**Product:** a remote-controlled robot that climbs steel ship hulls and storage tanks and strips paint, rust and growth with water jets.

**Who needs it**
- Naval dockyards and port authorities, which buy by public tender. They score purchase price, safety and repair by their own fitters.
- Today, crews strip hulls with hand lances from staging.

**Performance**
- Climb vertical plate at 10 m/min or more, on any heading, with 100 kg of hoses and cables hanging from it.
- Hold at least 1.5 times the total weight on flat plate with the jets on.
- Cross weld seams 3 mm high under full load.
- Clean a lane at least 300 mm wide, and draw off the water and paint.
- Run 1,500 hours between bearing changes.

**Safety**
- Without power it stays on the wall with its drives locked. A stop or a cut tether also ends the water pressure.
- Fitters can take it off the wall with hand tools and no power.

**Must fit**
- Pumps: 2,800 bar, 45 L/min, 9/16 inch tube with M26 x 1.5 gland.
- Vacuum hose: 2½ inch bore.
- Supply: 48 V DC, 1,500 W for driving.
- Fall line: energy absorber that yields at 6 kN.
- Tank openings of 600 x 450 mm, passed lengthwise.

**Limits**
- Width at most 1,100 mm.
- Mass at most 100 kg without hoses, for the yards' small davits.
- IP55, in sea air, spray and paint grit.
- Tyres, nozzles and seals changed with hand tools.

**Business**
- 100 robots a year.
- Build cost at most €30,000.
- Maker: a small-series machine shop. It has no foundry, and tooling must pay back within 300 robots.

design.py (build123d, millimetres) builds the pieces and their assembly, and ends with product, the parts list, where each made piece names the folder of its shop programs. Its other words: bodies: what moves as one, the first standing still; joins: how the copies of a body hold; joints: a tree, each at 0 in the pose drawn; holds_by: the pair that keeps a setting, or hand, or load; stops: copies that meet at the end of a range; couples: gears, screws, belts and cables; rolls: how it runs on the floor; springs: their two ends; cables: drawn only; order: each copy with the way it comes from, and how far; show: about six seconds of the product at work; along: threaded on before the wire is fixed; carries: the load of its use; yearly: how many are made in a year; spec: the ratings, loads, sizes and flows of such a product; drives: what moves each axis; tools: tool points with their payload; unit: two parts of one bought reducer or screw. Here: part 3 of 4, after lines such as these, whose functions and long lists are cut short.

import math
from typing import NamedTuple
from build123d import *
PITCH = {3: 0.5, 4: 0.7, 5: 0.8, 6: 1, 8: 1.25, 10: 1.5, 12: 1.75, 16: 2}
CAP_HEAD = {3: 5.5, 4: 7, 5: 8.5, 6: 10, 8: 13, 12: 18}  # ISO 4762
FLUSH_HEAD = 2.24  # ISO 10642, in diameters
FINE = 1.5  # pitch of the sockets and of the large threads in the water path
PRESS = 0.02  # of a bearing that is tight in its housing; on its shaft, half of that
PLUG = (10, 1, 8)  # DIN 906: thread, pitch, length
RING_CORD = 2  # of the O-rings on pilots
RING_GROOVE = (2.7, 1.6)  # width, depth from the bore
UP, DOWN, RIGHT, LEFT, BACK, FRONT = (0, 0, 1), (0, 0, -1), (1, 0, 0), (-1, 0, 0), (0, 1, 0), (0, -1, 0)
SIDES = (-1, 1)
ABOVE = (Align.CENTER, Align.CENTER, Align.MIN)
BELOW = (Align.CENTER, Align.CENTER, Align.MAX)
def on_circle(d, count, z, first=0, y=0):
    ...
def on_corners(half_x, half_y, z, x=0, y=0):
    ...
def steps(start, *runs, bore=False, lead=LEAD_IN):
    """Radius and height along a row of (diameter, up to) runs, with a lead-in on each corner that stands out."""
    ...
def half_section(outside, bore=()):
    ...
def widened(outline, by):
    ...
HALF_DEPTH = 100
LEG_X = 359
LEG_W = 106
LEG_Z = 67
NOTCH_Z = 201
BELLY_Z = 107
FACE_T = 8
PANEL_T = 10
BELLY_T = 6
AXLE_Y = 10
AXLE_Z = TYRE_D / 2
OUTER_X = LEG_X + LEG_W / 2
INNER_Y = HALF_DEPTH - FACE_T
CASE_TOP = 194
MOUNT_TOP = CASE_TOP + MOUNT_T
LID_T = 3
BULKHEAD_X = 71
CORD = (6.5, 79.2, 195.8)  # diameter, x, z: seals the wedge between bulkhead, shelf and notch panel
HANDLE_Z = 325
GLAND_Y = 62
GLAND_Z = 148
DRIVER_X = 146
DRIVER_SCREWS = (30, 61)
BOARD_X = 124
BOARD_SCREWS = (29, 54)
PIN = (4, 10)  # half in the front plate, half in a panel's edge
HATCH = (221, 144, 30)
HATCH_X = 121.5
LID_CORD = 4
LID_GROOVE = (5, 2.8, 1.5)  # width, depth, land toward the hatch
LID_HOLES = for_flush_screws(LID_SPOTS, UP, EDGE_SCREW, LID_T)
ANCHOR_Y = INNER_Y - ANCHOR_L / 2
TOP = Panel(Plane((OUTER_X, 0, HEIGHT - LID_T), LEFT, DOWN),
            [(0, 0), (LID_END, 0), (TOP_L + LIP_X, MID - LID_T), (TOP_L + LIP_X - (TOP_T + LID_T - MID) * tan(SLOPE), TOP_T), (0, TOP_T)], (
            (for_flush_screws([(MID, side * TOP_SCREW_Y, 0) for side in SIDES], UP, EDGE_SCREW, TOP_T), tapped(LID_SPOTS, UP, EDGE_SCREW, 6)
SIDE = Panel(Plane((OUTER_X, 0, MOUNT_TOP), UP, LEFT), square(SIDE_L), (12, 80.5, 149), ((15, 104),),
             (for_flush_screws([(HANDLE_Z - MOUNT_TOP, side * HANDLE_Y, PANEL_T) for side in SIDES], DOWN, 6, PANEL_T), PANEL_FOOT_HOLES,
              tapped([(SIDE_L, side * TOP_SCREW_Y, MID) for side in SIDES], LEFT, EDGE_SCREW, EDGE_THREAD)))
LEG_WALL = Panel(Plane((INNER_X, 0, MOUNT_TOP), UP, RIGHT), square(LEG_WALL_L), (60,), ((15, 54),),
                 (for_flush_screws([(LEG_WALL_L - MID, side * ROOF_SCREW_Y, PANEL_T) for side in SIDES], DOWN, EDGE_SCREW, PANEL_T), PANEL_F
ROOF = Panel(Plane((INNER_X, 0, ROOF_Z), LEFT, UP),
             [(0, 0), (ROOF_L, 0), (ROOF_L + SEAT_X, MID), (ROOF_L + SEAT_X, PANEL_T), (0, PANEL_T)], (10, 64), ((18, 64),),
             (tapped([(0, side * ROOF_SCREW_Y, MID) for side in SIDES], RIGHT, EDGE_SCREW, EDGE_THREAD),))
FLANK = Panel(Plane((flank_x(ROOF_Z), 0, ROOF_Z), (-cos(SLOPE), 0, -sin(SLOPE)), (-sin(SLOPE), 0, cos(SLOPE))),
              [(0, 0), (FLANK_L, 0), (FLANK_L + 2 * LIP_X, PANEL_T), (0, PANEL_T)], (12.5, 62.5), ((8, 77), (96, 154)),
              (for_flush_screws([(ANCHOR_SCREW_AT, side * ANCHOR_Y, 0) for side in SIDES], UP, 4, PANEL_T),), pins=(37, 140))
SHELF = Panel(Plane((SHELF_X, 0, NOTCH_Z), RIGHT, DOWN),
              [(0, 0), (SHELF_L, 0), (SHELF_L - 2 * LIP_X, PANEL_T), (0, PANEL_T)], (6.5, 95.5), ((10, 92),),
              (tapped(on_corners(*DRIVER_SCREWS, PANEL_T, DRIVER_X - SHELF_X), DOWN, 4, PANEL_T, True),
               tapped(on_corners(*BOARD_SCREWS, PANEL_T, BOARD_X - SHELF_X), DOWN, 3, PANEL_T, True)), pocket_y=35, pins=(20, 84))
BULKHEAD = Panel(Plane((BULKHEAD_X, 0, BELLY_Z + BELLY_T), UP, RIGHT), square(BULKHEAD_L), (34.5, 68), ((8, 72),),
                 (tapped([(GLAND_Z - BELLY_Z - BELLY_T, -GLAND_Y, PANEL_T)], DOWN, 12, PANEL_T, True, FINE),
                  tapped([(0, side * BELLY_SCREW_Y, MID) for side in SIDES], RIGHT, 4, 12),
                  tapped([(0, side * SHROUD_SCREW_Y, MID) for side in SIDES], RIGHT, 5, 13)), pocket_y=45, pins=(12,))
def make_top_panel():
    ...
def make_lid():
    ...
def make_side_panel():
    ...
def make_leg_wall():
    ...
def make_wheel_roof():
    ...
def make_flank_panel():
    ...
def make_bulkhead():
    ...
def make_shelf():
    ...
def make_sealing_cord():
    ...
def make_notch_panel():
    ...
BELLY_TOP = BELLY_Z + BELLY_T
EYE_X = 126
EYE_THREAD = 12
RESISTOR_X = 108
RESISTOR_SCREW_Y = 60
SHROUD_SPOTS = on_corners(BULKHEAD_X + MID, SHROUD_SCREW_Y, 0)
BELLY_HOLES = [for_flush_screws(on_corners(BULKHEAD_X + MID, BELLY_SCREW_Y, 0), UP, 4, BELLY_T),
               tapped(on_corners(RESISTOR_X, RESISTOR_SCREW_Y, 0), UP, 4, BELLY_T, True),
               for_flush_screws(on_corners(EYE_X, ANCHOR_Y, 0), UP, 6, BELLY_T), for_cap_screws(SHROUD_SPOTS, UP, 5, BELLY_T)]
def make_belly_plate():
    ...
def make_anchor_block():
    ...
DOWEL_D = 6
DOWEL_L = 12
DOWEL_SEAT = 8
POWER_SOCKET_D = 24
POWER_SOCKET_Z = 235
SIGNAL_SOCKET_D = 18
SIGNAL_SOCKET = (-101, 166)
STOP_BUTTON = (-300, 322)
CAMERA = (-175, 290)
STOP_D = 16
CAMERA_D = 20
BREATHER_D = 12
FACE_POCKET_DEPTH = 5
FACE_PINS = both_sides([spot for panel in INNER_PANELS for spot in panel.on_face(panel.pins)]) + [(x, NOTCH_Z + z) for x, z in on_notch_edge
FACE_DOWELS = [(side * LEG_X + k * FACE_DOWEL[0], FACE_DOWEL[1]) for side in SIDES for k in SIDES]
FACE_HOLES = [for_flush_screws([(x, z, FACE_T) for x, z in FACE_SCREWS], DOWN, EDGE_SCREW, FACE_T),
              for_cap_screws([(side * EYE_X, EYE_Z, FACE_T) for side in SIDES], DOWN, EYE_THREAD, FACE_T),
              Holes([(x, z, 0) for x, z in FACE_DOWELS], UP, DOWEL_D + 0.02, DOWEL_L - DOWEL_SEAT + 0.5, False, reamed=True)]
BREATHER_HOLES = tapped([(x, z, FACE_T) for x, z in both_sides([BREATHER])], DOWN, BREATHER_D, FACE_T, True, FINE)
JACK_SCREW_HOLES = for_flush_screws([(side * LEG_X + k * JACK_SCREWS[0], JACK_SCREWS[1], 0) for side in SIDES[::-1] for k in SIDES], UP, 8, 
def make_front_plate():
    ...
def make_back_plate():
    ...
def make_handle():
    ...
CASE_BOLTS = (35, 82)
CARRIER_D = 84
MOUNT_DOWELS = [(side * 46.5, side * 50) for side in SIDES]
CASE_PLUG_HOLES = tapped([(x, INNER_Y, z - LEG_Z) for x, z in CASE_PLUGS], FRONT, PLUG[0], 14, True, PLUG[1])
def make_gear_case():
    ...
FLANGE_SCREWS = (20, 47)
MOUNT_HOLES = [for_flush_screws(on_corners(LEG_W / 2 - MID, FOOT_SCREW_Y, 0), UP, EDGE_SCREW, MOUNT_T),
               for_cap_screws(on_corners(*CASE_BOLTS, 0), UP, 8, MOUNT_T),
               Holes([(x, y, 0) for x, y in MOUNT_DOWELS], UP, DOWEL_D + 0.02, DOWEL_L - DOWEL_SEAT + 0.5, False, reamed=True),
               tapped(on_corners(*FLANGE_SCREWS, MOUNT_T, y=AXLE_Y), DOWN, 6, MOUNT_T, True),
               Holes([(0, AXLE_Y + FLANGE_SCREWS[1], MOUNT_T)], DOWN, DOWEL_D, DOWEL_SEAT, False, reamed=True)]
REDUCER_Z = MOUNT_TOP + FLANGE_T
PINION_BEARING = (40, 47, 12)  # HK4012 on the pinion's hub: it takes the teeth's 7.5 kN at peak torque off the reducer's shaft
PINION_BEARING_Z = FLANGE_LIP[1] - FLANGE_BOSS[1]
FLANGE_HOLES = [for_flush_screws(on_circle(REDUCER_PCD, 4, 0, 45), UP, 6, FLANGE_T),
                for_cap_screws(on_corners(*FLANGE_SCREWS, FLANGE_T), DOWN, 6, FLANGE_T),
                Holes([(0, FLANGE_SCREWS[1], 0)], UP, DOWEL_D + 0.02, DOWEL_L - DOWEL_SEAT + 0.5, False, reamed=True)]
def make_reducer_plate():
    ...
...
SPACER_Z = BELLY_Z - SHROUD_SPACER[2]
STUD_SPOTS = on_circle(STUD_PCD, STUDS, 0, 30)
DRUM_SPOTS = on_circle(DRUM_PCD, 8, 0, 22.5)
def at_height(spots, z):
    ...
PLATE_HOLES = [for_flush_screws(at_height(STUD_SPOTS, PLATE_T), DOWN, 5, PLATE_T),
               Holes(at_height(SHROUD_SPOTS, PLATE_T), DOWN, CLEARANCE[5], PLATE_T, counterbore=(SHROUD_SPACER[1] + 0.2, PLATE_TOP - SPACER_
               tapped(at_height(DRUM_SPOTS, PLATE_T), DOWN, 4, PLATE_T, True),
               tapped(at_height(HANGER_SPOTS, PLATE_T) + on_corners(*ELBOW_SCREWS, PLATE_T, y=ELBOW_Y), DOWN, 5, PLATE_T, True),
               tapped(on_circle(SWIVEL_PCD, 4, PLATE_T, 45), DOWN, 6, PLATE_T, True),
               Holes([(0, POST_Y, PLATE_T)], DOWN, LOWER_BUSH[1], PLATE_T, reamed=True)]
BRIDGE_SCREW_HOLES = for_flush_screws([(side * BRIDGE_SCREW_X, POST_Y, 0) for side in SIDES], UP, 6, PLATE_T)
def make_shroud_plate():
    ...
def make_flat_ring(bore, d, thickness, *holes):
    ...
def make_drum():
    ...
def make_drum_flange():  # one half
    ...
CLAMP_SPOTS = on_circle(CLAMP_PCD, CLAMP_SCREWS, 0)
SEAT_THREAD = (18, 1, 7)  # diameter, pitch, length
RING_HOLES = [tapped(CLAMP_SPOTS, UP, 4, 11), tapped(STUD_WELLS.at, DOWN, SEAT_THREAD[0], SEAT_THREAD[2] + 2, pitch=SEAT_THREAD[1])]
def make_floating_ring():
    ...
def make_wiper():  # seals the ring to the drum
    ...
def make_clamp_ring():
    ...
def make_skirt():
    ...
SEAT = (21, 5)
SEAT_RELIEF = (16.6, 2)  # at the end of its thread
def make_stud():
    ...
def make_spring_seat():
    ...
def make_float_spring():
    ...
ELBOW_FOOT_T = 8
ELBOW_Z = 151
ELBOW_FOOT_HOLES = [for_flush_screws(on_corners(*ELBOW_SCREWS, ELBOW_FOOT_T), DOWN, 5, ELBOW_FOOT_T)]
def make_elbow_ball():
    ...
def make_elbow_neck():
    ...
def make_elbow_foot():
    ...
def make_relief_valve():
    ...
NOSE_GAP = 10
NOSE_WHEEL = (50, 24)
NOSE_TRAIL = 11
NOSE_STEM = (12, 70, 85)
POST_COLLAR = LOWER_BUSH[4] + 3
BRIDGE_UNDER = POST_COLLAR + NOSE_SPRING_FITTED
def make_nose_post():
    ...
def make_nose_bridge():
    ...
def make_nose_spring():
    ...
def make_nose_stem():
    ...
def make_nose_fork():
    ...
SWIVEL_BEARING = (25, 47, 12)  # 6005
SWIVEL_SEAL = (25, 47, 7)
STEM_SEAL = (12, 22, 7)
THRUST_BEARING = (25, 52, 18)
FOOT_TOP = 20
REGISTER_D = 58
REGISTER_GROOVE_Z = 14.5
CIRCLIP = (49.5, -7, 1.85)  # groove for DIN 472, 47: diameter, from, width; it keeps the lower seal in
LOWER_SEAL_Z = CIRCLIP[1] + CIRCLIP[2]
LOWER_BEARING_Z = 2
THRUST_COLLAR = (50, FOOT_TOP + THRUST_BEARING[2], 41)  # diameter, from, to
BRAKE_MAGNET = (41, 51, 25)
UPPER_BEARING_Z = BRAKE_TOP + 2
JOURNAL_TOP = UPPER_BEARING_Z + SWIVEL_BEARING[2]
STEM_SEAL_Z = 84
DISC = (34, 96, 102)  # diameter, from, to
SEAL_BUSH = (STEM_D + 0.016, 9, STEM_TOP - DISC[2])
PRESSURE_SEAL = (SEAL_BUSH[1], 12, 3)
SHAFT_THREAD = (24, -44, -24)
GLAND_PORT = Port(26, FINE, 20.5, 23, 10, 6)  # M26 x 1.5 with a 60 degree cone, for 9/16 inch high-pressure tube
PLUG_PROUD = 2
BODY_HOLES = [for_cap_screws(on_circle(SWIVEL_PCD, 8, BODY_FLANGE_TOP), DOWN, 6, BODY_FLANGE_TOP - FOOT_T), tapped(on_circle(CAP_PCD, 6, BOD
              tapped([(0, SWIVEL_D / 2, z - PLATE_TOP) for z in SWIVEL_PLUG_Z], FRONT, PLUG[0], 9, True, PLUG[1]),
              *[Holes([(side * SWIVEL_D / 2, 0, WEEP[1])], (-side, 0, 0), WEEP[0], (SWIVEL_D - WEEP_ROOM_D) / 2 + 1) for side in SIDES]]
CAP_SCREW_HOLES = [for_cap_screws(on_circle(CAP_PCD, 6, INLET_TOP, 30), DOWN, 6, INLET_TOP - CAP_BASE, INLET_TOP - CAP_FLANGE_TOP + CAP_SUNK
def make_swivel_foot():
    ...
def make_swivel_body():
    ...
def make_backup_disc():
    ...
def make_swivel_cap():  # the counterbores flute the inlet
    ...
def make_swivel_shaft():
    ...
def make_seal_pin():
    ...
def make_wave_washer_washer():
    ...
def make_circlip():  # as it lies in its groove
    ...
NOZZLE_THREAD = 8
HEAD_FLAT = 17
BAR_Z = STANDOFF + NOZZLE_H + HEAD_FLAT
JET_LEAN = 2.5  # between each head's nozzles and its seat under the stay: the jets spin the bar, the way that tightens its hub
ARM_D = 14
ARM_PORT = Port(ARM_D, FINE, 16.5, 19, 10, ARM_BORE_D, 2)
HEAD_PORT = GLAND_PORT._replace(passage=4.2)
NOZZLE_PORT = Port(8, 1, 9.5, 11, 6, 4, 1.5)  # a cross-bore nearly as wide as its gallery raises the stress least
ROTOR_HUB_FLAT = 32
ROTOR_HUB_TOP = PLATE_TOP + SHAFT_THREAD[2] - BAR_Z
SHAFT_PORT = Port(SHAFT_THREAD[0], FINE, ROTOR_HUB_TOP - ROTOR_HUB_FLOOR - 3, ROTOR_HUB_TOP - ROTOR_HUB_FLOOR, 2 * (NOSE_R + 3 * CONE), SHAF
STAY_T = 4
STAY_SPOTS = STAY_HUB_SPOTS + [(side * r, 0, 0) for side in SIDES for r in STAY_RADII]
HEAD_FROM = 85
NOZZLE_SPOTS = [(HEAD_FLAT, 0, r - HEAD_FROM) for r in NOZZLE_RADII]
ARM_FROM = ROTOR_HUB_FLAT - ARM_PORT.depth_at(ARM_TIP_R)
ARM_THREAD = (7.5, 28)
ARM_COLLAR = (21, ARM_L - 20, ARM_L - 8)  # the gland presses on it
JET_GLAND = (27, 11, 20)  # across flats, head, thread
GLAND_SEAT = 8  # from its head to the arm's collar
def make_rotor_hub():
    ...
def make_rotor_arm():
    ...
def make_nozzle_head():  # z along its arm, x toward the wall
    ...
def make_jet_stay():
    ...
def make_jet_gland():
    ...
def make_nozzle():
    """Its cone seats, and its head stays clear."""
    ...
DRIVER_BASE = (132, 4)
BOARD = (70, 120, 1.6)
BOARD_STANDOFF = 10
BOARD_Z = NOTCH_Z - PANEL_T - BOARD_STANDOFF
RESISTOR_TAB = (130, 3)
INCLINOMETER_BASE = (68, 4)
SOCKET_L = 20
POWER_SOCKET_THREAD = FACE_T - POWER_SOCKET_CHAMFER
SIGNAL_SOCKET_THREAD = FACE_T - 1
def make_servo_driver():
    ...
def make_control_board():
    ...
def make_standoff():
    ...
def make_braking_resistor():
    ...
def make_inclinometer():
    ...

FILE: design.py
def make_socket(d, pins, thread):
    """A bayonet socket that is screwed into the face plate from behind, at z = 0."""
    with BuildPart() as socket:
        Cylinder(d / 2, thread, align=ABOVE)
        Cylinder(d / 2 - 2, SOCKET_L, align=BELOW)
        with BuildSketch():
            RegularPolygon(d / 2 + 3, 6, major_radius=False)
        extrude(amount=-4)
        with Locations((0, 0, -8)):
            Cylinder(d / 2 - 3, SOCKET_L, align=ABOVE, mode=Mode.SUBTRACT)
            with PolarLocations(d / 5, pins):
                Cylinder(3.6 / pins, 8, align=ABOVE)
            with Locations((0, d / 2 - 3)):  # key
                Box(2, 2, 12, align=ABOVE)
    return socket.part


FACE_SKIN = FACE_T - FACE_POCKET_DEPTH
STOP_BEHIND = 34
CAMERA_BEHIND = 26


def make_stop_button():
    with BuildPart() as button:
        revolve(half_section([(7, -STOP_BEHIND), (7, -10), (STOP_D / 2, -10), (STOP_D / 2, 0), (10, 0), (10, 5), (6, 5), (6, 13), (15, 13), (15, 21), (12, 25), (6, 27)]), Axis.Z)
    return button.part


def make_camera():
    with BuildPart() as camera:
        revolve(half_section(steps(-CAMERA_BEHIND, (CAMERA_D - 3, -10), (CAMERA_D, 0), (32, 22), lead=1)), Axis.Z)
        with Locations((0, 0, 20)):
            Cylinder(11, 2, align=ABOVE, mode=Mode.SUBTRACT)
    return camera.part


def make_breather():
    with BuildPart() as breather:
        revolve(half_section(steps(1 - FACE_T, (BREATHER_D, 0), (16, 7))), Axis.Z)
        with BuildSketch():
            RegularPolygon(8.5, 6, major_radius=False)
        extrude(amount=3)
    return breather.part


GLAND_L = 22
GLAND_THREAD = 12  # it lines the whole hole


def make_cable_gland():
    with BuildPart() as gland:
        revolve(half_section([(6, -GLAND_THREAD), (6, 5.5), (8.3, 5.5), (8.3, 17), (6, GLAND_L)]), Axis.Z)
        with BuildSketch():
            RegularPolygon(7.5, 6, major_radius=False)
        extrude(amount=3.5)
        Hole(3.25)
    return gland.part


# ---------------------------------------------------------------- Standard parts
def cut_hex_socket(across, top, depth):
    with BuildSketch(Plane.XY.offset(top)) as socket:
        RegularPolygon(across / 2, 6, major_radius=False)
    extrude(socket.sketch, -depth, mode=Mode.SUBTRACT)


def make_cap_screw(d, length):
    with BuildPart() as screw:
        revolve(half_section(steps(-length, (d, 0), (CAP_HEAD[d], d), lead=0.1 * d)[:3] + [(CAP_HEAD[d] / 2, 0), (CAP_HEAD[d] / 2, 0.9 * d), (CAP_HEAD[d] / 2 - 0.1 * d, d)]), Axis.Z)
        cut_hex_socket(0.8 * d, d, 0.55 * d)
    return screw.part


def make_flush_screw(d, length):
    with BuildPart() as screw:
        revolve(half_section([(0.4 * d, -length), (d / 2, 0.1 * d - length), (d / 2, (1 - FLUSH_HEAD) * d / 2), (FLUSH_HEAD * d / 2, 0)]), Axis.Z)
        cut_hex_socket(0.63 * d, 0, 0.44 * d)
    return screw.part


def make_nut(d, across, height):
    with BuildPart() as nut:
        with BuildSketch():
            RegularPolygon(across / 2, 6, major_radius=False)
            Circle(d / 2, mode=Mode.SUBTRACT)
        extrude(amount=height)
    return nut.part


def make_hex_bolt(d, length):
    with BuildPart() as bolt:
        revolve(half_section([(0.45 * d, -length), (d / 2, 0.05 * d - length), (d / 2, 0)]), Axis.Z)
        with BuildSketch():
            RegularPolygon(0.75 * d, 6, major_radius=False)
        extrude(amount=0.625 * d)
    return bolt.part


def make_plug():
    with BuildPart() as plug:
        revolve(half_section(steps(-PLUG[2], (PLUG[0], 0))), Axis.Z)
        cut_hex_socket(5, 0, 4)
    return plug.part


def make_dowel(d, length):
    with BuildPart() as dowel:
        revolve(half_section(steps(0, (d, length), lead=0.1 * d)), Axis.Z)
    return dowel.part


def make_o_ring(bore, cord):
    with BuildPart() as ring:
        Torus((bore + cord) / 2, cord / 2)
    return ring.part


def make_cord_ring(outline, cord):
    """A ring of round cord as it lies round this outline."""
    with BuildSketch() as middle:
        RectangleRounded(*widened(outline, cord / 2))
    path = middle.wire()
    with BuildPart() as ring:
        with BuildSketch(Plane(path @ 0, z_dir=path % 0)):
            Circle(cord / 2)
        sweep(path=path)
    return ring.part


def make_bush(bore, d, length, flange, thickness):
    with BuildPart() as bush:
        revolve(half_section(steps(thickness - length, (d + PRESS, 0), (flange, thickness), lead=0.3), steps(thickness - length, (bore, thickness), bore=True, lead=0.3)), Axis.Z)
    return bush.part


def make_shim(bore, d, thickness):
    return make_flat_ring(bore + 0.05, d - 0.05, thickness)


def make_key(width, height, length):
    with BuildPart() as key:
        with BuildSketch():
            SlotOverall(length, width)
        extrude(amount=height)
        chamfer(key.faces().sort_by(Axis.Z)[0].edges() + key.faces().sort_by(Axis.Z)[-1].edges(), width / 20)
    return key.part


def make_race(bore, d, width):
    with BuildPart() as race:
        revolve(half_section(steps(0, (d, width), lead=0.3), steps(0, (bore, width), bore=True, lead=0.3)), Axis.Z)
    return race.part


def make_bearing_ring(bore, d, width, inner):
    track = bore + 0.32 * (d - bore)
    with BuildPart() as ring:
        add(make_race(bore, track, width) if inner else make_race(track + 0.2, d, width))
        with Locations((0, 0, width / 2)):
            Torus(track / 2, width / 5 + (0 if inner else 0.1), mode=Mode.ADD if inner else Mode.SUBTRACT)
    return ring.part


def make_inner_ring(*size):
    return make_bearing_ring(*size, True)


def make_outer_ring(*size):
    return make_bearing_ring(*size, False)


THRUST_BALL = 10.32
THRUST_BALLS = 10
THRUST_TRACK = (THRUST_BEARING[0] + THRUST_BEARING[1]) / 4


def make_thrust_washer(bore, outside):
    height = THRUST_BEARING[2]
    with BuildPart() as washer:
        Cylinder(outside / 2, (height - 0.55 * THRUST_BALL) / 2, align=ABOVE)
        Cylinder(bore / 2, height, mode=Mode.SUBTRACT)
        fillet(washer.edges().filter_by(GeomType.CIRCLE).group_by(Axis.Z)[0], 0.6)
        with Locations((0, 0, height / 2 + 0.02 * THRUST_BALL - 0.02)):
            Torus(THRUST_TRACK, 0.52 * THRUST_BALL, mode=Mode.SUBTRACT)
    return washer.part


def make_thrust_housing_washer():
    return make_thrust_washer(THRUST_BEARING[0] + 2, THRUST_BEARING[1])


def make_thrust_balls():
    with BuildPart() as balls:
        Cylinder(THRUST_TRACK + 0.58 * THRUST_BALL, 0.35 * THRUST_BALL)  # the cage
        Cylinder(THRUST_TRACK - 0.58 * THRUST_BALL, THRUST_BEARING[2], mode=Mode.SUBTRACT)
        with PolarLocations(THRUST_TRACK, THRUST_BALLS):
            Sphere(THRUST_BALL / 2)
    return Pos(0, 0, THRUST_BEARING[2] / 2) * balls.part


def make_thrust_shaft_washer():
    return Location((0, 0, THRUST_BEARING[2]), (180, 0, 0)) * make_thrust_washer(THRUST_BEARING[0], THRUST_BEARING[1] - 0.2)


def make_shaft_seal(bore, d, width):
    """Its air side lies on z = 0."""
    r, room = bore / 2, (d - bore) / 2
    shell = [(0.93, 0), (1, 0.1), (1, 0.9), (0.93, 1), (0.76, 1), (0.72, 0.95), (0.72, 0.28)]
    lip = [(0.3, 0.28), (0.25, 0.42), (0.36, 0.8), (0.3, 0.95), (0.23, 0.95), (0, 0.72), (0.2, 0.28), (0.22, 0)]
    with BuildPart() as seal:
        with BuildSketch(Plane.XZ):
            with BuildLine():
                Polyline(*[(r + a * room, b * width) for a, b in shell], *[(r + a * width, b * width) for a, b in lip], close=True)
            make_face()
        revolve(axis=Axis.Z)
    return seal.part


# ---------------------------------------------------------------- Places, left before right
FLIP = Rot(180, 0, 0)
HALVES = [Rot(0, 0, 180), Rot(0, 0, 0)]
LEGS = [Pos(side * LEG_X, 0, 0) for side in SIDES]
DRIVES = [Pos(side * LEG_X, AXLE_Y, 0) * turn for side, turn in zip(SIDES, HALVES)]
AXLES = [drive * Pos(0, 0, AXLE_Z) * Rot(0, 90, 0) for drive in DRIVES]
AXLE_ENDS = [axle * turn for axle in AXLES for turn in (Rot(0, 0, 0), FLIP)]  # left outer, left inner, right outer, right inner
PINIONS = [drive * Pos(0, 0, AXLE_Z) * Rot(0, 0, 180 / PINION_TEETH) for drive in DRIVES]
SHAFT_ENDS = [place * Pos(0, 0, PINION_NOSE - WASHER_T) for place in PINIONS] + [end * Pos(0, 0, AXLE_END + WASHER_T) * FLIP for end in AXLES]
STUBS = AXLE_ENDS[1::2]
FLANGES = [leg * Pos(0, AXLE_Y, MOUNT_TOP) for leg in LEGS]
TOPS = [half * Location(TOP.plane) for half in HALVES]
LIDS = [top * Pos(0, 0, -LID_T) for top in TOPS]
MOTORS = [drive * Location(Plane((-INPUT_FACE, 0, MOTOR_Z), FRONT, RIGHT)) for drive in DRIVES]
STATORS = [place * Rot(0, 0, -side * 90) for side, place in zip(SIDES, MOTORS)]  # their leads leave toward the front
WHEEL_AT = LEG_W / 2 + WHEEL_GAP
TYRES = [Location((side * (LEG_X + out * (WHEEL_AT + WHEEL_W / 2)), AXLE_Y, AXLE_Z), (0, 90 * out, 0)) for side in SIDES for out in (1, -1)]
FRONT_FACE = Location(Plane.XZ.offset(INNER_Y))
BACK_FACE = HALVES[0] * FRONT_FACE
SHELVES = [Pos(side * DRIVER_X, 0, NOTCH_Z) for side in SIDES]
BOARD_PLACE = Pos(-BOARD_X, 0, BOARD_Z) * FLIP
SENSOR_PLACE = Pos(BOARD_X, BOARD_SCREWS[1], NOTCH_Z - PANEL_T) * FLIP

MAGNET_PLACES = {block: [leg * Pos(0, 0, YOKE_Z) * place for leg in LEGS for place in places] for block, places in MAGNET_ROW.items()}
ANCHORS = [half * Pos(EYE_X, side * ANCHOR_Y, BELLY_TOP) for half in HALVES for side in SIDES]
NOSE = Pos(0, POST_Y, PLATE_TOP)
NOSE_AXLE = (0, POST_Y - NOSE_TRAIL, NOSE_GAP + NOSE_WHEEL[0] / 2)
CASTERS = [leg * Pos(0, -CASTER_Y, 0) for leg in LEGS]
HANGERS = [turn * Pos(side * EYE_X, -HALF_DEPTH, PLATE_TOP) for turn in HALVES[::-1] for side in SIDES]
SWIVEL = Pos(0, 0, PLATE_TOP)
ARMS = [half * Pos(0, 0, BAR_Z) * Rot(-JET_LEAN, 0, 0) * Rot(0, 90, 0) for half in HALVES]
STUD_PLACES = [Pos(x, y, RING_TOP) for x, y, _ in STUD_SPOTS]
STOP_PLACE = Location(Plane((STOP_BUTTON[0], HALF_DEPTH, STOP_BUTTON[1]), z_dir=BACK))
CAMERA_PLACE = Location(Plane((CAMERA[0], HALF_DEPTH, CAMERA[1]), z_dir=BACK))


def seats(row, lift=0):
    """Where the heads of the screws in a row of holes bear."""
    sunk = row.counterbore[1] if row.counterbore else 0
    return [Location(Plane(Vector(p) + Vector(row.along) * (sunk - lift), z_dir=-Vector(row.along))) for p in row.at]


if __name__ == "__main__":
    top_panel, side_panel, leg_wall, wheel_roof, flank_panel = make_top_panel(), make_side_panel(), make_leg_wall(), make_wheel_roof(), make_flank_panel()
    shelf, bulkhead, cord, handle, anchor = make_shelf(), make_bulkhead(), make_sealing_cord(), make_handle(), make_anchor_block()
    gear_case, reducer_plate, sump_plate, carrier = make_gear_case(), make_reducer_plate(), make_sump_plate(), make_bearing_carrier()
    axle, stub, gear, pinion, end_washer = make_axle(), make_stub_axle(), make_bevel_gear(), make_bevel_pinion(), make_end_washer()
    lid, flange, bed, shroud_spacer = make_lid(), make_reducer_flange(), make_magnet_bed(), make_race(*SHROUD_SPACER)
    lid_seal = make_cord_ring(widened(HATCH, LID_GROOVE[2] + (LID_GROOVE[0] - LID_CORD) / 2), LID_CORD)
    cap_ring = make_cord_ring(widened(SUMP_OUTLINE, -CAP_GROOVE[1]), CAP_CORD)
    wheel, tyre, sleeve = make_wheel(), make_tyre(), make_locking_sleeve()
    shim, yoke, leg_cap, wear_plate, jack_block = make_magnet_shim(), make_yoke(), make_leg_cap(), make_wear_plate(), make_jack_block()
    magnet, middle_magnet, cross_magnet = make_magnet(END_BLOCK), make_magnet(MIDDLE_BLOCK), make_magnet(CROSS_BLOCK)
    reducer_case, reducer_output, reducer_input = make_reducer_case(), make_reducer_output(), make_reducer_input()
    stator, rotor, brake, encoder = make_motor_stator(), make_motor_rotor(), make_motor_brake(), make_motor_encoder()
    caster_bracket, caster_stem, caster_fork, caster_wheel = make_caster_bracket(), make_caster_stem(), make_caster_fork(), make_caster_wheel(*CASTER_WHEEL)
    hanger, eye_bolt, stud, spring_seat, spring = make_hanger_bracket(), make_eye_bolt(), make_stud(), make_spring_seat(), make_float_spring()
    arm, jet_gland, nozzle_head, nozzle, drum_flange = make_rotor_arm(), make_jet_gland(), make_nozzle_head(), make_nozzle(), make_drum_flange()
    driver, resistor, standoff, gland = make_servo_driver(), make_braking_resistor(), make_standoff(), make_cable_gland()
    power_socket = make_socket(POWER_SOCKET_D, 3, POWER_SOCKET_THREAD)
    axle_inner, axle_outer, axle_seal = make_inner_ring(*AXLE_BEARING), make_outer_ring(*AXLE_BEARING), make_shaft_seal(*AXLE_SEAL)
    swivel_inner, swivel_outer = make_inner_ring(*SWIVEL_BEARING), make_outer_ring(*SWIVEL_BEARING)
    gear_key, pinion_key, thin_nut, spacer = make_key(*GEAR_KEY), make_key(*PINION_KEY), make_nut(16, 24, CASTER_NUT_H), make_race(*SPACER)
    dowel, pin, plug, breather, jack_screw = make_dowel(DOWEL_D, DOWEL_L), make_dowel(*PIN), make_plug(), make_breather(), make_hex_bolt(*JACK)
    axle_shim, pinion_shim, pinion_bearing = make_shim(*AXLE_SHIM), make_shim(*PINION_SHIM), make_race(*PINION_BEARING)
    carrier_ring, register_ring = (make_o_ring(d - 2 * RING_CORD, RING_CORD) for d in (CARRIER_D, REGISTER_D))
    flush = {size: make_flush_screw(*size) for size in ((3, 8), (3, 16), (3, 20), (4, 16), (4, 20), (5, 16), (5, 20), (6, 16), (6, 20), (6, 30), (8, 25))}
    cap = {size: make_cap_screw(*size) for size in ((3, 6), (3, 10), (4, 8), (4, 12), (4, 16), (5, 10), (5, 25), (5, 40), (6, 16), (6, 20), (6, 25), (6, 35),
                                                    (8, 25), STUB_SCREW)}
    swivel_bearings = (LOWER_BEARING_Z, UPPER_BEARING_Z)
    bulkheads = [Pos(-2 * BULKHEAD_X - PANEL_T, 0, 0) * Location(BULKHEAD.plane), Location(BULKHEAD.plane)]

    assembly = Compound(children=[
        FRONT_FACE * make_front_plate(),  # Front plate-1
        BACK_FACE * make_back_plate(),  # Back plate-1
        Pos(0, 0, NOTCH_Z) * make_notch_panel(),  # Notch panel-1
        Pos(0, 0, BELLY_Z) * make_belly_plate(),  # Belly plate-1
        *[top * top_panel for top in TOPS],  # Top panel
        *[top * seat * flush[3, 20] for top in TOPS for seat in seats(TOP.holes[0])],  # Top screw
        *[top * Pos(HATCH_X, 0, LID_GROOVE[1] - LID_CORD / 2) * lid_seal for top in TOPS],  # Lid seal
        *[place * lid for place in LIDS],  # Lid
        *[place * seat * flush[3, 8] for place in LIDS for seat in seats(LID_HOLES)],  # Lid screw
        *[half * Location(SIDE.plane) * side_panel for half in HALVES],  # Side panel
        *[half * Location(LEG_WALL.plane) * leg_wall for half in HALVES],  # Leg wall
        *[half * Location(ROOF.plane) * wheel_roof for half in HALVES],  # Wheel roof
        *[half * Location(FLANK.plane) * flank_panel for half in HALVES],  # Flank panel
        *[half * Location(SHELF.plane) * shelf for half in HALVES],  # Shelf
        *[place * bulkhead for place in bulkheads],  # Bulkhead
        *[Location((side * CORD[1], 0, CORD[2]), (90, 0, 0)) * cord for side in SIDES],  # Sealing cord
        *[face * seat * flush[3, 16] for face in (FRONT_FACE, BACK_FACE) for seat in seats(FACE_HOLES[0])],  # Face screw
        *[half * Location(LEG_WALL.plane) * seat * flush[3, 16] for half in HALVES for seat in seats(LEG_WALL.holes[0])],  # Roof screw
        *[Pos(0, 0, BELLY_Z) * seat * flush[4, 16] for seat in seats(BELLY_HOLES[0])],  # Belly screw
        *[FRONT_FACE * Pos(x, z, -PIN[1] / 2) * pin for x, z in FACE_PINS],  # Panel pin
        *[place * anchor for place in ANCHORS],  # Anchor block
        *[Pos(0, 0, BELLY_Z) * seat * flush[6, 16] for seat in seats(BELLY_HOLES[2])],  # Anchor screw
        *[half * Location(FLANK.plane) * seat * flush[4, 20] for half in HALVES for seat in seats(FLANK.holes[0])],  # Flank screw
        *[BACK_FACE * seat * breather for seat in seats(BREATHER_HOLES)],  # Breather
        *[half * Pos(OUTER_X, 0, HANDLE_Z) * handle for half in HALVES],  # Handle
        *[half * Location(SIDE.plane) * seat * flush[6, 20] for half in HALVES for seat in seats(SIDE.holes[0])],  # Handle screw

        *[leg * Pos(0, 0, LEG_Z) * gear_case for leg in LEGS],  # Gear case
        *[Location(Plane((x, side * (INNER_Y - DOWEL_SEAT), z), z_dir=(0, side, 0))) * dowel for side in SIDES for x, z in FACE_DOWELS],  # Face dowel
        *[leg * Pos(x, y, CASE_TOP - DOWEL_SEAT) * dowel for leg in LEGS for x, y in MOUNT_DOWELS],  # Plate dowel
        *[leg * Pos(0, 0, CASE_TOP) * reducer_plate for leg in LEGS],  # Reducer plate
        *[leg * Pos(p) * cap[8, 25] for leg in LEGS for p in on_corners(*CASE_BOLTS, MOUNT_TOP)],  # Plate screw
        *[leg * Pos(0, 0, CASE_TOP) * seat * flush[3, 20] for leg in LEGS for seat in seats(MOUNT_HOLES[0])],  # Wall screw
        *[place * Pos(0, FLANGE_SCREWS[1], -DOWEL_SEAT) * dowel for place in FLANGES],  # Flange dowel
        *[place * flange for place in FLANGES],  # Reducer flange
        *[place * seat * cap[6, 20] for place in FLANGES for seat in seats(FLANGE_HOLES[1])],  # Flange screw
        *[leg * Pos(0, 0, LEG_Z) * seat * plug for leg in LEGS for seat in seats(CASE_PLUG_HOLES)],  # Case plug
        *[leg * Pos(0, 0, SUMP_Z) * sump_plate for leg in LEGS],  # Sump plate
        *[leg * Pos(0, 0, SUMP_Z) * seat * flush[3, 16] for leg in LEGS for seat in seats(SUMP_HOLES[1])],  # Sump screw
        *[leg * Pos(0, 0, SUMP_Z + CAP_GROOVE[2] + CAP_GROOVE[0] / 2) * cap_ring for leg in LEGS],  # Cap ring
        *[end * Pos(0, 0, BEARING_AT) * carrier for end in AXLE_ENDS],  # Bearing carrier
        *[end * Pos(0, 0, BEARING_AT) * seat * cap[6, 20] for end in AXLE_ENDS for seat in seats(CARRIER_HOLES[0])],  # Carrier screw
        *[end * Pos(0, 0, BEARING_AT + CARRIER_GROOVE_Z + RING_GROOVE[0] / 2) * carrier_ring for end in AXLE_ENDS],  # Carrier ring
        *[end * Pos(0, 0, BEARING_AT + AXLE_BEARING[2] + END_PLAY / 2) * axle_shim for end in AXLE_ENDS],  # Axle shim
        *[end * Pos(0, 0, BEARING_AT) * axle_outer for end in AXLE_ENDS],  # Axle bearing outer
        *[end * Pos(0, 0, BEARING_AT) * axle_inner for end in AXLE_ENDS],  # Axle bearing inner
        *[end * Pos(0, 0, BEARING_AT + SEAL_FLOOR) * FLIP * axle_seal for end in AXLE_ENDS],  # Axle seal
        *[place * axle for place in AXLES],  # Axle
        *[place * stub for place in STUBS],  # Stub axle
        *[place * seat * cap[STUB_SCREW] for place in STUBS for seat in seats(STUB_HOLE)],  # Stub screw
        *[place * gear for place in AXLES],  # Bevel gear
        *[place * Location(Plane((GEAR_BORE / 2 - GEAR_KEY_SEAT, 0, GEAR_KEY_AT), UP, RIGHT)) * gear_key for place in AXLES],  # Gear key
        *[end * Pos(0, 0, WHEEL_AT) * wheel for end in AXLE_ENDS],  # Wheel
        *[place * tyre for place in TYRES],  # Tyre
        *[end * Pos(0, 0, WHEEL_AT + HUB_FROM) * sleeve for end in AXLE_ENDS],  # Locking sleeve
        *[place * pinion for place in PINIONS],  # Bevel pinion
        *[place * Location(Plane((PINION_BORE / 2 - PINION_KEY_SEAT, 0, PINION_KEY_AT), UP, RIGHT)) * pinion_key for place in PINIONS],  # Pinion key
        *[place * Pos(0, 0, PINION_BACK) * pinion_shim for place in PINIONS],  # Pinion shim
        *[place * Pos(0, 0, PINION_BEARING_Z) * pinion_bearing for place in FLANGES],  # Pinion bearing
        *[place * end_washer for place in SHAFT_ENDS],  # End washer
        *[place * FLIP * flush[6, 16] for place in SHAFT_ENDS],  # End screw
        *[drive * Pos(0, 0, REDUCER_Z) * reducer_case for drive in DRIVES],  # Reducer case
        *[place * Pos(0, 0, REDUCER_Z - AXLE_Z) * reducer_output for place in PINIONS],  # Reducer output
        *[place * reducer_input for place in MOTORS],  # Reducer input
        *[place * Location(Plane(CLAMP_HUB_SCREW, z_dir=FRONT)) * cap[6, 16] for place in MOTORS],  # Clamp screw
        *[place * seat * flush[6, 20] for place in FLANGES for seat in seats(FLANGE_HOLES[0])],  # Reducer screw
        *[place * stator for place in STATORS],  # Motor stator
        *[place * rotor for place in MOTORS],  # Motor rotor
        *[place * brake for place in STATORS],  # Motor brake
        *[place * encoder for place in STATORS],  # Motor encoder
        *[place * Pos(p) * FLIP * cap[6, 20] for place in MOTORS for p in on_circle(MOTOR_PCD, 4, -MOTOR_FLANGE_T, 45)],  # Motor screw

        *[leg * Pos(0, 0, SUMP_Z - SHIM_T) * shim for leg in LEGS],  # Magnet shim
        *[leg * Pos(0, 0, YOKE_Z) * yoke for leg in LEGS],  # Yoke
        *[place * magnet for place in MAGNET_PLACES[END_BLOCK]],  # Magnet
        *[place * middle_magnet for place in MAGNET_PLACES[MIDDLE_BLOCK]],  # Middle magnet
        *[place * cross_magnet for place in MAGNET_PLACES[CROSS_BLOCK]],  # Cross magnet
        *[place * seat * cap[5, 40] for block, places in MAGNET_PLACES.items() for place in places for seat in seats(block.holes)],  # Magnet screw
        *[leg * Pos(0, 0, YOKE_Z) * seat * cap[6, 35] for leg in LEGS for seat in seats(YOKE_HOLES[0])],  # Yoke screw
        *[leg * Pos(0, 0, CAP_Z) * leg_cap for leg in LEGS],  # Leg cap
        *[leg * Pos(0, 0, CAP_Z) * bed for leg in LEGS],  # Magnet bed
        *[leg * Pos(0, 0, WEAR_Z) * wear_plate for leg in LEGS],  # Wear plate
        *[leg * Pos(0, 0, WEAR_Z) * seat * flush[3, 8] for leg in LEGS for row in WEAR_HOLES for seat in seats(row)],  # Wear screw
        *[leg * Pos(0, 0, CAP_Z) * seat * flush[3, 16] for row in CAP_HOLES for leg in LEGS for seat in seats(row)],  # Leg cap screw
        *[leg * Pos(0, HALF_DEPTH, JACK_BLOCK_Z) * jack_block for leg in LEGS],  # Jack block
        *[BACK_FACE * seat * flush[8, 25] for seat in seats(JACK_SCREW_HOLES)],  # Jack block screw
        *[leg * Pos(0, HALF_DEPTH + JACK_OUT, JACK_TIP_Z + JACK[1]) * jack_screw for leg in LEGS],  # Jack screw

        *[leg * Pos(0, -HALF_DEPTH, CASTER_SHELF_Z) * caster_bracket for leg in LEGS],  # Caster bracket
        *[leg * Pos(0, -HALF_DEPTH, CASTER_SHELF_Z) * seat * cap[5, 25] for leg in LEGS for seat in seats(CASTER_BRACKET_HOLES[1])],  # Caster screw
        *[place * caster_stem for place in CASTERS],  # Caster stem
        *[place * Pos(0, 0, CASTER_SHELF_Z - CASTER_NUT_H) * thin_nut for place in CASTERS],  # Caster nut
        *[place * caster_fork for place in CASTERS],  # Caster fork
        *[place * Location((0, CASTER_TRAIL, CASTER_WHEEL[0] / 2), (0, 90, 0)) * caster_wheel for place in CASTERS],  # Caster wheel

        Pos(0, 0, PLATE_Z) * make_shroud_plate(),  # Shroud plate-1
        *[Pos(p) * shroud_spacer for p in at_height(SHROUD_SPOTS, SPACER_Z)],  # Shroud spacer
        *[Pos(p) * FLIP * cap[5, 25] for p in at_height(SHROUD_SPOTS, PLATE_Z + PLATE_POCKETS[2])],  # Shroud screw
        *[place * hanger for place in HANGERS],  # Hanger bracket
        *[place * seat * flush[5, 16] for place in HANGERS for seat in seats(HANGER_HOLES[0])],  # Hanger screw
        *[place * Location(Plane(HANGER_HOLES[1].at[0], RIGHT, FRONT)) * eye_bolt for place in HANGERS],  # Tether eye
        Pos(0, 0, DRUM_Z) * make_drum(),  # Drum-1
        *[half * Pos(0, 0, PLATE_Z - DRUM_FLANGE[1]) * drum_flange for half in HALVES],  # Drum flange
        *[Pos(p) * FLIP * cap[4, 16] for p in at_height(DRUM_SPOTS, PLATE_Z - DRUM_FLANGE[1])],  # Drum screw
        Pos(0, 0, RING_Z) * make_floating_ring(),  # Floating ring-1
        Pos(0, 0, RING_Z + (RING_T - GUIDE_STRIP[2]) / 2) * make_flat_ring(*GUIDE_STRIP),  # Guide strip-1
        Pos(0, 0, SKIRT_TOP) * make_wiper(),  # Wiper-1
        Pos(0, 0, 0) * make_skirt(),  # Skirt-1
        Pos(0, 0, CLAMP_Z) * make_clamp_ring(),  # Clamp ring-1
        *[Pos(p) * spacer for p in at_height(CLAMP_SPOTS, CLAMP_Z + CLAMP[2])],  # Skirt spacer
        *[Pos(p) * FLIP * cap[4, 16] for p in at_height(CLAMP_SPOTS, CLAMP_Z)],  # Skirt screw
        *[place * stud for place in STUD_PLACES],  # Stud
        *[Pos(0, 0, PLATE_Z) * seat * flush[5, 20] for seat in seats(PLATE_HOLES[0])],  # Stud screw
        *[place * spring_seat for place in STUD_PLACES],  # Spring seat
        *[place * Pos(0, 0, SEAT[1]) * spring for place in STUD_PLACES],  # Float spring
        Pos(0, ELBOW_Y, PLATE_TOP - ELBOW_GROOVE[2] + ELBOW_SEAL[1] / 2) * make_o_ring(*ELBOW_SEAL),  # Elbow seal-1
        Pos(0, ELBOW_Y, PLATE_TOP) * make_elbow_foot(),  # Elbow foot-1
        Pos(0, ELBOW_Y, PLATE_TOP + ELBOW_FOOT_T) * make_elbow_neck(),  # Elbow neck-1
        Location((0, ELBOW_Y, ELBOW_Z), (90, 0, 0)) * make_elbow_ball(),  # Elbow ball-1
        *[Pos(0, ELBOW_Y, PLATE_TOP) * seat * flush[5, 16] for seat in seats(ELBOW_FOOT_HOLES[0])],  # Elbow screw
        Pos(*VALVE, PLATE_TOP) * make_relief_valve(),  # Relief valve-1
        NOSE * make_nose_post(),  # Nose post-1
        NOSE * Pos(0, 0, POST_COLLAR) * make_nose_spring(),  # Nose spring-1
        NOSE * make_nose_bridge(),  # Nose bridge-1
        *[Pos(0, 0, PLATE_Z) * seat * flush[6, 30] for seat in seats(BRIDGE_SCREW_HOLES)],  # Bridge screw
        NOSE * make_bush(*LOWER_BUSH),  # Lower bush-1
        NOSE * Pos(0, 0, BRIDGE_UNDER) * FLIP * make_bush(*UPPER_BUSH),  # Upper bush-1
        Pos(0, POST_Y, NOSE_GAP) * make_nose_stem(),  # Nose stem-1
        Pos(0, POST_Y, NOSE_GAP) * make_nose_fork(),  # Nose fork-1
        Location(NOSE_AXLE, (0, 90, 0)) * make_caster_wheel(*NOSE_WHEEL),  # Nose wheel-1

        SWIVEL * make_swivel_foot(),  # Swivel foot-1
        SWIVEL * make_swivel_body(),  # Swivel body-1
        SWIVEL * make_swivel_shaft(),  # Swivel shaft-1
        SWIVEL * make_backup_disc(),  # Backup disc-1
        SWIVEL * make_swivel_cap(),  # Swivel cap-1
        SWIVEL * make_seal_pin(),  # Seal pin-1
        SWIVEL * Pos(0, 0, DISC[2]) * make_race(*SEAL_BUSH),  # Seal bush-1
        SWIVEL * Pos(0, 0, DISC[2]) * make_race(*PRESSURE_SEAL),  # Pressure seal-1
        SWIVEL * Pos(0, 0, THRUST_COLLAR[2]) * make_race(*BRAKE_MAGNET),  # Brake magnet-1
        SWIVEL * Pos(0, 0, STEM_SEAL_Z + STEM_SEAL[2]) * FLIP * make_shaft_seal(*STEM_SEAL),  # Stem seal-1
        SWIVEL * Pos(0, 0, LOWER_SEAL_Z) * make_shaft_seal(*SWIVEL_SEAL),  # Swivel seal-1
        SWIVEL * Pos(0, 0, CIRCLIP[1]) * make_circlip(),  # Swivel circlip-1
        SWIVEL * Pos(0, 0, REGISTER_GROOVE_Z + RING_GROOVE[0] / 2) * register_ring,  # Register ring-1
        *[SWIVEL * Pos(0, 0, z) * swivel_outer for z in swivel_bearings],  # Swivel bearing outer
        *[SWIVEL * Pos(0, 0, z) * swivel_inner for z in swivel_bearings],  # Swivel bearing inner
        SWIVEL * Pos(0, 0, JOURNAL_TOP) * make_wave_washer_washer(),  # Wave washer-1
        SWIVEL * Pos(0, 0, FOOT_TOP) * make_thrust_housing_washer(),  # Thrust bearing housing washer-1
        SWIVEL * Pos(0, 0, FOOT_TOP) * make_thrust_balls(),  # Thrust bearing balls-1
        SWIVEL * Pos(0, 0, FOOT_TOP) * make_thrust_shaft_washer(),  # Thrust bearing shaft washer-1
        *[SWIVEL * seat * plug for seat in seats(BODY_HOLES[2], PLUG_PROUD)],  # Swivel plug
        *[SWIVEL * seat * cap[6, 16] for seat in seats(BODY_HOLES[0])[::2]],  # Swivel screw
        *[SWIVEL * seat * cap[6, 25] for seat in seats(BODY_HOLES[0])[1::2]],  # Swivel mounting screw
        *[SWIVEL * seat * cap[6, 16] for seat in seats(CAP_SCREW_HOLES[0])],  # Inlet screw
        Pos(0, 0, BAR_Z) * make_rotor_hub(),  # Rotor hub-1
        *[place * Pos(0, 0, ARM_FROM) * arm for place in ARMS],  # Rotor arm

        *[place * Pos(0, 0, ARM_FROM + ARM_COLLAR[1] - GLAND_SEAT) * jet_gland for place in ARMS],  # Jet gland
        *[place * Pos(0, 0, HEAD_FROM) * nozzle_head for place in ARMS],  # Nozzle head
        *[place * Pos(0, 0, HEAD_FROM) * Location(Plane(p, BACK, LEFT)) * nozzle for place in ARMS for p in NOZZLE_SPOTS],  # Nozzle
        Pos(0, 0, BAR_Z + HEAD_FLAT) * make_jet_stay(),  # Jet stay-1
        *[Pos(p) * cap[5, 10] for p in at_height(STAY_SPOTS, BAR_Z + HEAD_FLAT + STAY_T)],  # Stay screw

        *[place * driver for place in SHELVES],  # Servo driver
        *[place * Pos(p) * cap[4, 12] for place in SHELVES for p in on_corners(*DRIVER_SCREWS, DRIVER_BASE[1])],  # Driver screw
        BOARD_PLACE * make_control_board(),  # Control board-1
        *[BOARD_PLACE * Pos(p) * standoff for p in on_corners(*BOARD_SCREWS, -BOARD_STANDOFF)],  # Standoff
        *[BOARD_PLACE * Pos(p) * cap[3, 6] for p in on_corners(*BOARD_SCREWS, BOARD[2])],  # Board screw
        SENSOR_PLACE * make_inclinometer(),  # Inclinometer-1
        *[SENSOR_PLACE * Pos(side * BOARD_SCREWS[0], 0, INCLINOMETER_BASE[1]) * cap[3, 10] for side in SIDES],  # Sensor screw
        *[Pos(side * RESISTOR_X, 0, BELLY_Z + BELLY_T) * resistor for side in SIDES],  # Braking resistor
        *[Pos(p) * cap[4, 8] for p in on_corners(RESISTOR_X, RESISTOR_SCREW_Y, BELLY_Z + BELLY_T + RESISTOR_TAB[1])],  # Resistor screw
        *[FRONT_FACE * Pos(side * LEG_X, POWER_SOCKET_Z, 0) * power_socket for side in SIDES],  # Power socket
        FRONT_FACE * Pos(*SIGNAL_SOCKET, 0) * make_socket(SIGNAL_SOCKET_D, 12, SIGNAL_SOCKET_THREAD),  # Signal socket-1
        *[Location(Plane((side * BULKHEAD_X, GLAND_Y, GLAND_Z), z_dir=(-side, 0, 0))) * gland for side in SIDES],  # Cable gland
        STOP_PLACE * make_stop_button(),  # Stop button-1
        STOP_PLACE * Pos(0, 0, -FACE_SKIN) * FLIP * make_nut(STOP_D, 19, 2.5),  # Stop button nut-1
        CAMERA_PLACE * make_camera(),  # Camera-1
        CAMERA_PLACE * Pos(0, 0, -FACE_SKIN) * FLIP * make_nut(CAMERA_D, 24, 3),  # Camera nut-1
    ])


# ---------------------------------------------------------------- Product
ALU, SHEET_ALU, STAINLESS = "aluminium 6061-T6", "aluminium 5052-H32", "stainless steel 316"
AGED_STAINLESS = "stainless steel 15-5PH"  # of the water path
HARD_STAINLESS = "stainless steel 420"
HARD_STAINLESS_HRC = 48  # from a vacuum furnace, free of scale, and tempered at 300 C, under the range that is brittle and rusts
CONE_HRC, SEAT_HRC = 38, 33
BRONZE = "phosphor bronze"
SATIN, BRIGHT = "aluminium", "stainless steel"
WATER_BAR = 2800


def made(name, material, finish, **more):
    return {name: {"folder": name.lower().replace(" ", "_"), "material": material, "finish": finish, **more}}


def thread(male, d, pitch, start, end):
    return {"male": male, "d": d, "pitch": pitch, "from": list(start), "to": list(end)}


def threads_of(rows):
    return [thread(False, row.d, row.pitch, p, Vector(p) + Vector(row.along) * row.depth) for row in rows for p in row.at]


def along_z(male, d, pitch, low, high):
    return thread(male, d, pitch, (0, 0, low), (0, 0, high))


def bought(name, material, finish, grams, *threads):
    return {"bought": name, "material": material, "finish": finish, "grams": grams, **({"threads": list(threads)} if threads else {})}


def screws(standard, *names, material=STAINLESS, finish=BRIGHT):
    return {name: {"bought": standard, "material": material, "finish": finish} for name in names}


def port_threads(port, mouths, along):
    return [thread(False, port.d, port.pitch, p, Vector(p) + Vector(along) * port.thread) for p in mouths]


MOTOR = "servo motor 80 frame, 48 V 750 W, 2.4 N m at 3000 rpm, with 24 V spring brake and encoder"
REDUCER = "right-angle planetary reducer 80 frame, 100:1, 120 N m rated, 190 N m peak, 5.5 kN radial"
CASTER = "stem castor 75 x 32, M16 stem, stainless, nylon wheel, 250 kg"
NOSE_CASTOR = "low stem castor 50 x 24, M12 stem, stainless, sealed swivel, nylon wheel, 150 kg"
HIGH_TENSILE = {"material": "alloy steel 42CrMo4", "finish": "blackened steel"}  # class 10.9 or 12.9, inside the dry body
AXLE_BEARING_NAME = "ball bearing 6207-2RS, 35 x 72 x 17"
CARBIDE_SEAL = "non-contact swivel seal 3000 bar, matched tungsten carbide pin 6 x 3 x 33 and bush 9 x 14"
THRUST_NAME = "thrust ball bearing 51305, 25 x 52 x 18"


def magnet_block(block, poles, grams):
    return bought(f"neodymium block magnet N52SH (150 C), {MAGNET_L} x {block.width} x {MAGNET_H}, {poles}, two counterbored holes for M5, nickel and epoxy coated",
                  "NdFeB", "nickel", grams)


def bevel(teeth, bore, grams):
    return bought(f"straight bevel gear module {MODULE}, {teeth} teeth, of a 2:1 set, generated, case-hardened to 60 HRC and lapped, bore {bore} with keyway",
                  "case-hardening steel 16MnCr5", "bright steel", grams)


PIECES = {
    **made("Front plate", ALU, SATIN), **made("Back plate", ALU, SATIN), **made("Notch panel", SHEET_ALU, SATIN), **made("Belly plate", ALU, SATIN),
    **made("Top panel", ALU, SATIN), **made("Lid", ALU, SATIN), **made("Side panel", ALU, SATIN), **made("Leg wall", ALU, SATIN), **made("Wheel roof", ALU, SATIN),
    **made("Flank panel", ALU, SATIN), **made("Shelf", ALU, SATIN), **made("Bulkhead", ALU, SATIN), **made("Handle", STAINLESS, "chrome"),
    **made("Gear case", ALU, SATIN), **made("Reducer plate", ALU, SATIN), **made("Reducer flange", ALU, SATIN), **made("Sump plate", ALU, SATIN),
    **made("Bearing carrier", ALU, SATIN), **made("Axle", HARD_STAINLESS, "ground steel"), **made("Stub axle", HARD_STAINLESS, "ground steel"), **made("End washer", STAINLESS, BRIGHT),
    **made("Wheel", ALU, SATIN), **made("Tyre", "rubber NR", "black rubber"),
    **made("Magnet shim", SHEET_ALU, SATIN), **made("Yoke", "mild steel S235", "nickel"), **made("Leg cap", ALU, SATIN),
    **made("Wear plate", STAINLESS, BRIGHT), **made("Jack block", ALU, SATIN), **made("Anchor block", ALU, SATIN),
    **made("Caster bracket", ALU, SATIN), **made("Hanger bracket", ALU, SATIN), **made("Shroud plate", ALU, SATIN),
    **made("Drum", SHEET_ALU, SATIN), **made("Drum flange", SHEET_ALU, SATIN), **made("Floating ring", ALU, SATIN, threads=threads_of(RING_HOLES[1:])),
    **made("Wiper", "rubber EPDM", "black rubber"), **made("Skirt", "rubber EPDM", "black rubber"), **made("Clamp ring", SHEET_ALU, SATIN),
    **made("Stud", STAINLESS, BRIGHT), **made("Spring seat", STAINLESS, BRIGHT, threads=[along_z(True, *SEAT_THREAD[:2], -SEAT_THREAD[2], -SEAT_RELIEF[1])]),
    **made("Float spring", "stainless steel 304", BRIGHT),
    **made("Nose post", STAINLESS, BRIGHT), **made("Nose bridge", ALU, SATIN), **made("Nose spring", "stainless steel 304", BRIGHT),
    **made("Elbow foot", STAINLESS, BRIGHT), **made("Elbow neck", STAINLESS, BRIGHT),
    **made("Elbow ball", STAINLESS, BRIGHT, inside="blackened steel"),
    **made("Swivel foot", ALU, SATIN), **made("Swivel body", ALU, SATIN), **made("Backup disc", BRONZE, "bronze"),
    **made("Swivel cap", AGED_STAINLESS, "chrome"),
    **made("Swivel shaft", AGED_STAINLESS, "ground steel", threads=[along_z(True, SHAFT_THREAD[0], FINE, *SHAFT_THREAD[1:])]),
    **made("Rotor hub", AGED_STAINLESS, BRIGHT, threads=port_threads(SHAFT_PORT, [(0, 0, ROTOR_HUB_TOP)], DOWN) + [
        port for side in SIDES for port in port_threads(ARM_PORT, [(side * ROTOR_HUB_FLAT, 0, 0)], (-side, 0, 0))]),
    **made("Rotor arm", AGED_STAINLESS, BRIGHT, threads=[along_z(True, ARM_D, FINE, *ARM_THREAD)]),
    **made("Nozzle head", AGED_STAINLESS, BRIGHT, threads=port_threads(HEAD_PORT, [(0, 0, 0)], UP) + port_threads(NOZZLE_PORT, NOZZLE_SPOTS, LEFT)),
    **made("Jet stay", STAINLESS, BRIGHT), **made("Control board", "FR4", "green plastic"),

    "Motor stator": bought(MOTOR, "aluminium", "black paint", 1650), "Motor rotor": bought(MOTOR, "steel", "bright steel", 620),
    "Motor brake": bought(MOTOR, "steel", "black paint", 550), "Motor encoder": bought(MOTOR, "PA6", "black plastic", 130),
    "Reducer case": bought(REDUCER, "steel", "dark grey paint", 4300, *threads_of(REDUCER_HOLES)),
    "Reducer output": bought(REDUCER, "steel", "bright steel", 450, *threads_of(OUTPUT_HOLES)),
    "Reducer input": bought(REDUCER, "steel", "bright steel", 250, *threads_of(CLAMP_HUB_HOLES)),
    "Bevel gear": bevel(GEAR_TEETH, GEAR_BORE, 964), "Bevel pinion": bevel(PINION_TEETH, PINION_BORE, 308),
    "Axle bearing outer": bought(AXLE_BEARING_NAME, "bearing steel 100Cr6", "ground steel", 200),
    "Axle bearing inner": bought(AXLE_BEARING_NAME, "bearing steel 100Cr6", "ground steel", 90),
    "Axle seal": bought("rotary shaft seal 35 x 52 x 7, type A, nbr", "rubber", "black rubber", 18),
    "Swivel seal": bought("rotary shaft seal 25 x 47 x 7, type A, nbr", "rubber", "black rubber", 17),
    "Stem seal": bought("rotary shaft seal 12 x 22 x 7, type A, hnbr", "rubber", "black rubber", 4),
    "Seal pin": bought(CARBIDE_SEAL, "tungsten carbide, nickel bound", "ground steel", 10), "Seal bush": bought(CARBIDE_SEAL, "tungsten carbide, nickel bound", "ground steel", 7),
    "Pressure seal": bought("static high-pressure seal 9 x 12 x 3, PEEK with O-ring, 5000 bar", "PEEK", "beige plastic", 0.2),
    "Brake magnet": bought("neodymium ring magnet N35SH (150 C), 51 x 41 x 25, 8 poles on its outside, nickel plated", "NdFeB", "nickel", 135),
    "Lid seal": bought("sponge cord 4 mm, closed-cell EPDM, joined to a ring 705 round", "foam", "black rubber", 5),
    "Cap ring": bought("O-ring 170 x 1.5, NBR", "rubber NBR", "black rubber", 1.2),
    "Magnet bed": bought("two-part polyurethane casting elastomer, 90 Shore A, poured", "polyurethane rubber", "black rubber", 10),
    "Elbow seal": {"bought": "ORING 56x2.5", "material": "rubber NBR"},
    "Carrier ring": {"bought": "ORING 80x2", "material": "rubber NBR"}, "Register ring": {"bought": "ORING 54x2", "material": "rubber NBR"},
    "Swivel circlip": {**bought("circlip DIN472 47 x 1.75, stainless", "stainless spring steel 301", BRIGHT, 6.5), "flexible": True},
    "Pinion bearing": bought("drawn cup needle bearing HK4012, 40 x 47 x 12", "bearing steel 100Cr6", "ground steel", 30),
    "Axle shim": bought("shim ring DIN988 56 x 72 x 0.5", "steel", "bright steel", 6.3),
    "Pinion shim": bought("shim ring DIN988 20 x 28 x 0.5", "steel", "bright steel", 1.184),
    "Guide strip": {**bought("guide strip 6.3 x 1.5, filled PTFE, cut to 1090", "PTFE", "brown plastic", 23), "flexible": True},
    "Lower bush": bought("flanged plain bush 20 x 23 x 11.5, self-lubricating", "PA6-GF30", "dark grey plastic", 2.3),
    "Upper bush": bought("flanged plain bush 12 x 14 x 12, self-lubricating", "PA6-GF30", "dark grey plastic", 0.9),
    "Sealing cord": bought("round rubber cord 6.5 mm, EPDM, cut to 184", "rubber EPDM", "black rubber", 7),
    "Wave washer": {**bought("wave spring washer for bearing 6204, 46.6 x 39.2 x 0.6, 90 N", "spring steel", "bright steel", 2.349), "flexible": True},
    "Swivel bearing outer": {"bought": "BEARING 6005"}, "Swivel bearing inner": {"bought": "BEARING 6005"},
    "Thrust bearing housing washer": bought(THRUST_NAME, "bearing steel 100Cr6", "ground steel", 63),
    "Thrust bearing balls": bought(THRUST_NAME, "bearing steel 100Cr6 balls in a pressed steel cage", "bright steel", 42),
    "Thrust bearing shaft washer": bought(THRUST_NAME, "bearing steel 100Cr6", "ground steel", 65),
    **{name: bought("screw plug DIN906 M10 x 1, stainless", STAINLESS, BRIGHT, 3.9, along_z(True, *PLUG[:2], -PLUG[2], 0)) for name in ("Case plug", "Swivel plug")},
    "Breather": bought("membrane vent M12 x 1.5, IP68", "PA6", "black plastic", 3, along_z(True, BREATHER_D, FINE, 1 - FACE_T, 0)),
    "Relief valve": bought("vacuum relief valve M33 x 2, opens at 0.05 bar, 150 m3/h at 0.1 bar", "aluminium", SATIN, 130, along_z(True, *VALVE_THREAD, -PLATE_T - 2, 0)),
    "Gear key": bought("parallel key DIN6885 A 10 x 8 x 32, steel C45", "steel C45", "bright steel", 18.75),
    "Pinion key": bought("parallel key DIN6885 A 6 x 6 x 28, steel C45", "steel C45", "bright steel", 7.55),
    "Locking sleeve": bought("keyless shaft clamp (expansion sleeve) 30 x 41 with six M6 socket head screws, stainless, 440 N m", STAINLESS, BRIGHT, 330),
    "Magnet": magnet_block(END_BLOCK, "bevelled on one side, north on the counterbored face", 760),
    "Middle magnet": magnet_block(MIDDLE_BLOCK, "south on the counterbored face", 1449),
    "Cross magnet": magnet_block(CROSS_BLOCK, "magnetised across its width, north side keyed by the offset holes", 772),
    "Nose stem": bought(NOSE_CASTOR, STAINLESS, BRIGHT, 45, along_z(True, NOSE_STEM[0], PITCH[NOSE_STEM[0]], *NOSE_STEM[1:])),
    "Nose fork": bought(NOSE_CASTOR, STAINLESS, BRIGHT, 115), "Nose wheel": bought(NOSE_CASTOR, "PA6", "#b9b9bc plastic", 48),
    "Skirt spacer": bought("plain spacer sleeve 4.3 x 8 x 5, stainless", STAINLESS, BRIGHT, 1.4),
    "Shroud spacer": bought("plain spacer sleeve 5.3 x 10 x 5, stainless", STAINLESS, BRIGHT, 2.2),
    "Caster stem": bought(CASTER, STAINLESS, BRIGHT, 100, along_z(True, CASTER_STEM[0], 2, CASTER_SHELF_Z - CASTER_NUT_H, CASTER_STEM[1])),
    "Caster fork": bought(CASTER, STAINLESS, BRIGHT, 290), "Caster wheel": bought(CASTER, "PA6", "#b9b9bc plastic", 140),
    "Tether eye": bought("long-shank eye bolt M12 x 40, duplex stainless 1.4462, 700 kg any way in its ring's plane, breaks at 28 kN", STAINLESS, "chrome", 105,
                         along_z(True, EYE_THREAD, PITCH[EYE_THREAD], -EYE[2], 0)),
    "Nozzle": bought("sapphire fan nozzle 0.48 mm, M8 x 1 with 58 degree cone, 3000 bar", STAINLESS, BRIGHT, 7, along_z(True, *NOZZLE_PORT[:2], -0.5, NOZZLE_THREAD)),
    "Jet gland": bought("high-pressure gland M26 x 1.5 for 9/16 inch tube, 4000 bar", STAINLESS, BRIGHT, 80, along_z(True, *GLAND_PORT[:2], 0, JET_GLAND[2])),
    "Servo driver": bought("servo driver 48 V, 20 A, 40 A peak, with chopper; 24 V logic, RS-485, torque-off input and brake output isolated from its power stage", "aluminium", "black paint", 420),
    "Braking resistor": bought("braking resistor 5 ohm 100 W, aluminium housed", "aluminium", "gold", 150),
    "Inclinometer": bought("two-axis inclinometer 24 V, RS-485", "aluminium", "blue paint", 70),
    "Power socket": bought("bayonet panel socket M24, metal shell, 3 poles, 60 V 40 A, IP67", "aluminium", "black paint", 40, along_z(True, POWER_SOCKET_D, FINE, 0, POWER_SOCKET_THREAD)),
    "Signal socket": bought("bayonet panel socket M18, metal shell, 12 poles, 60 V 2 A, IP67", "aluminium", "black paint", 22, along_z(True, SIGNAL_SOCKET_D, FINE, 0, SIGNAL_SOCKET_THREAD)),
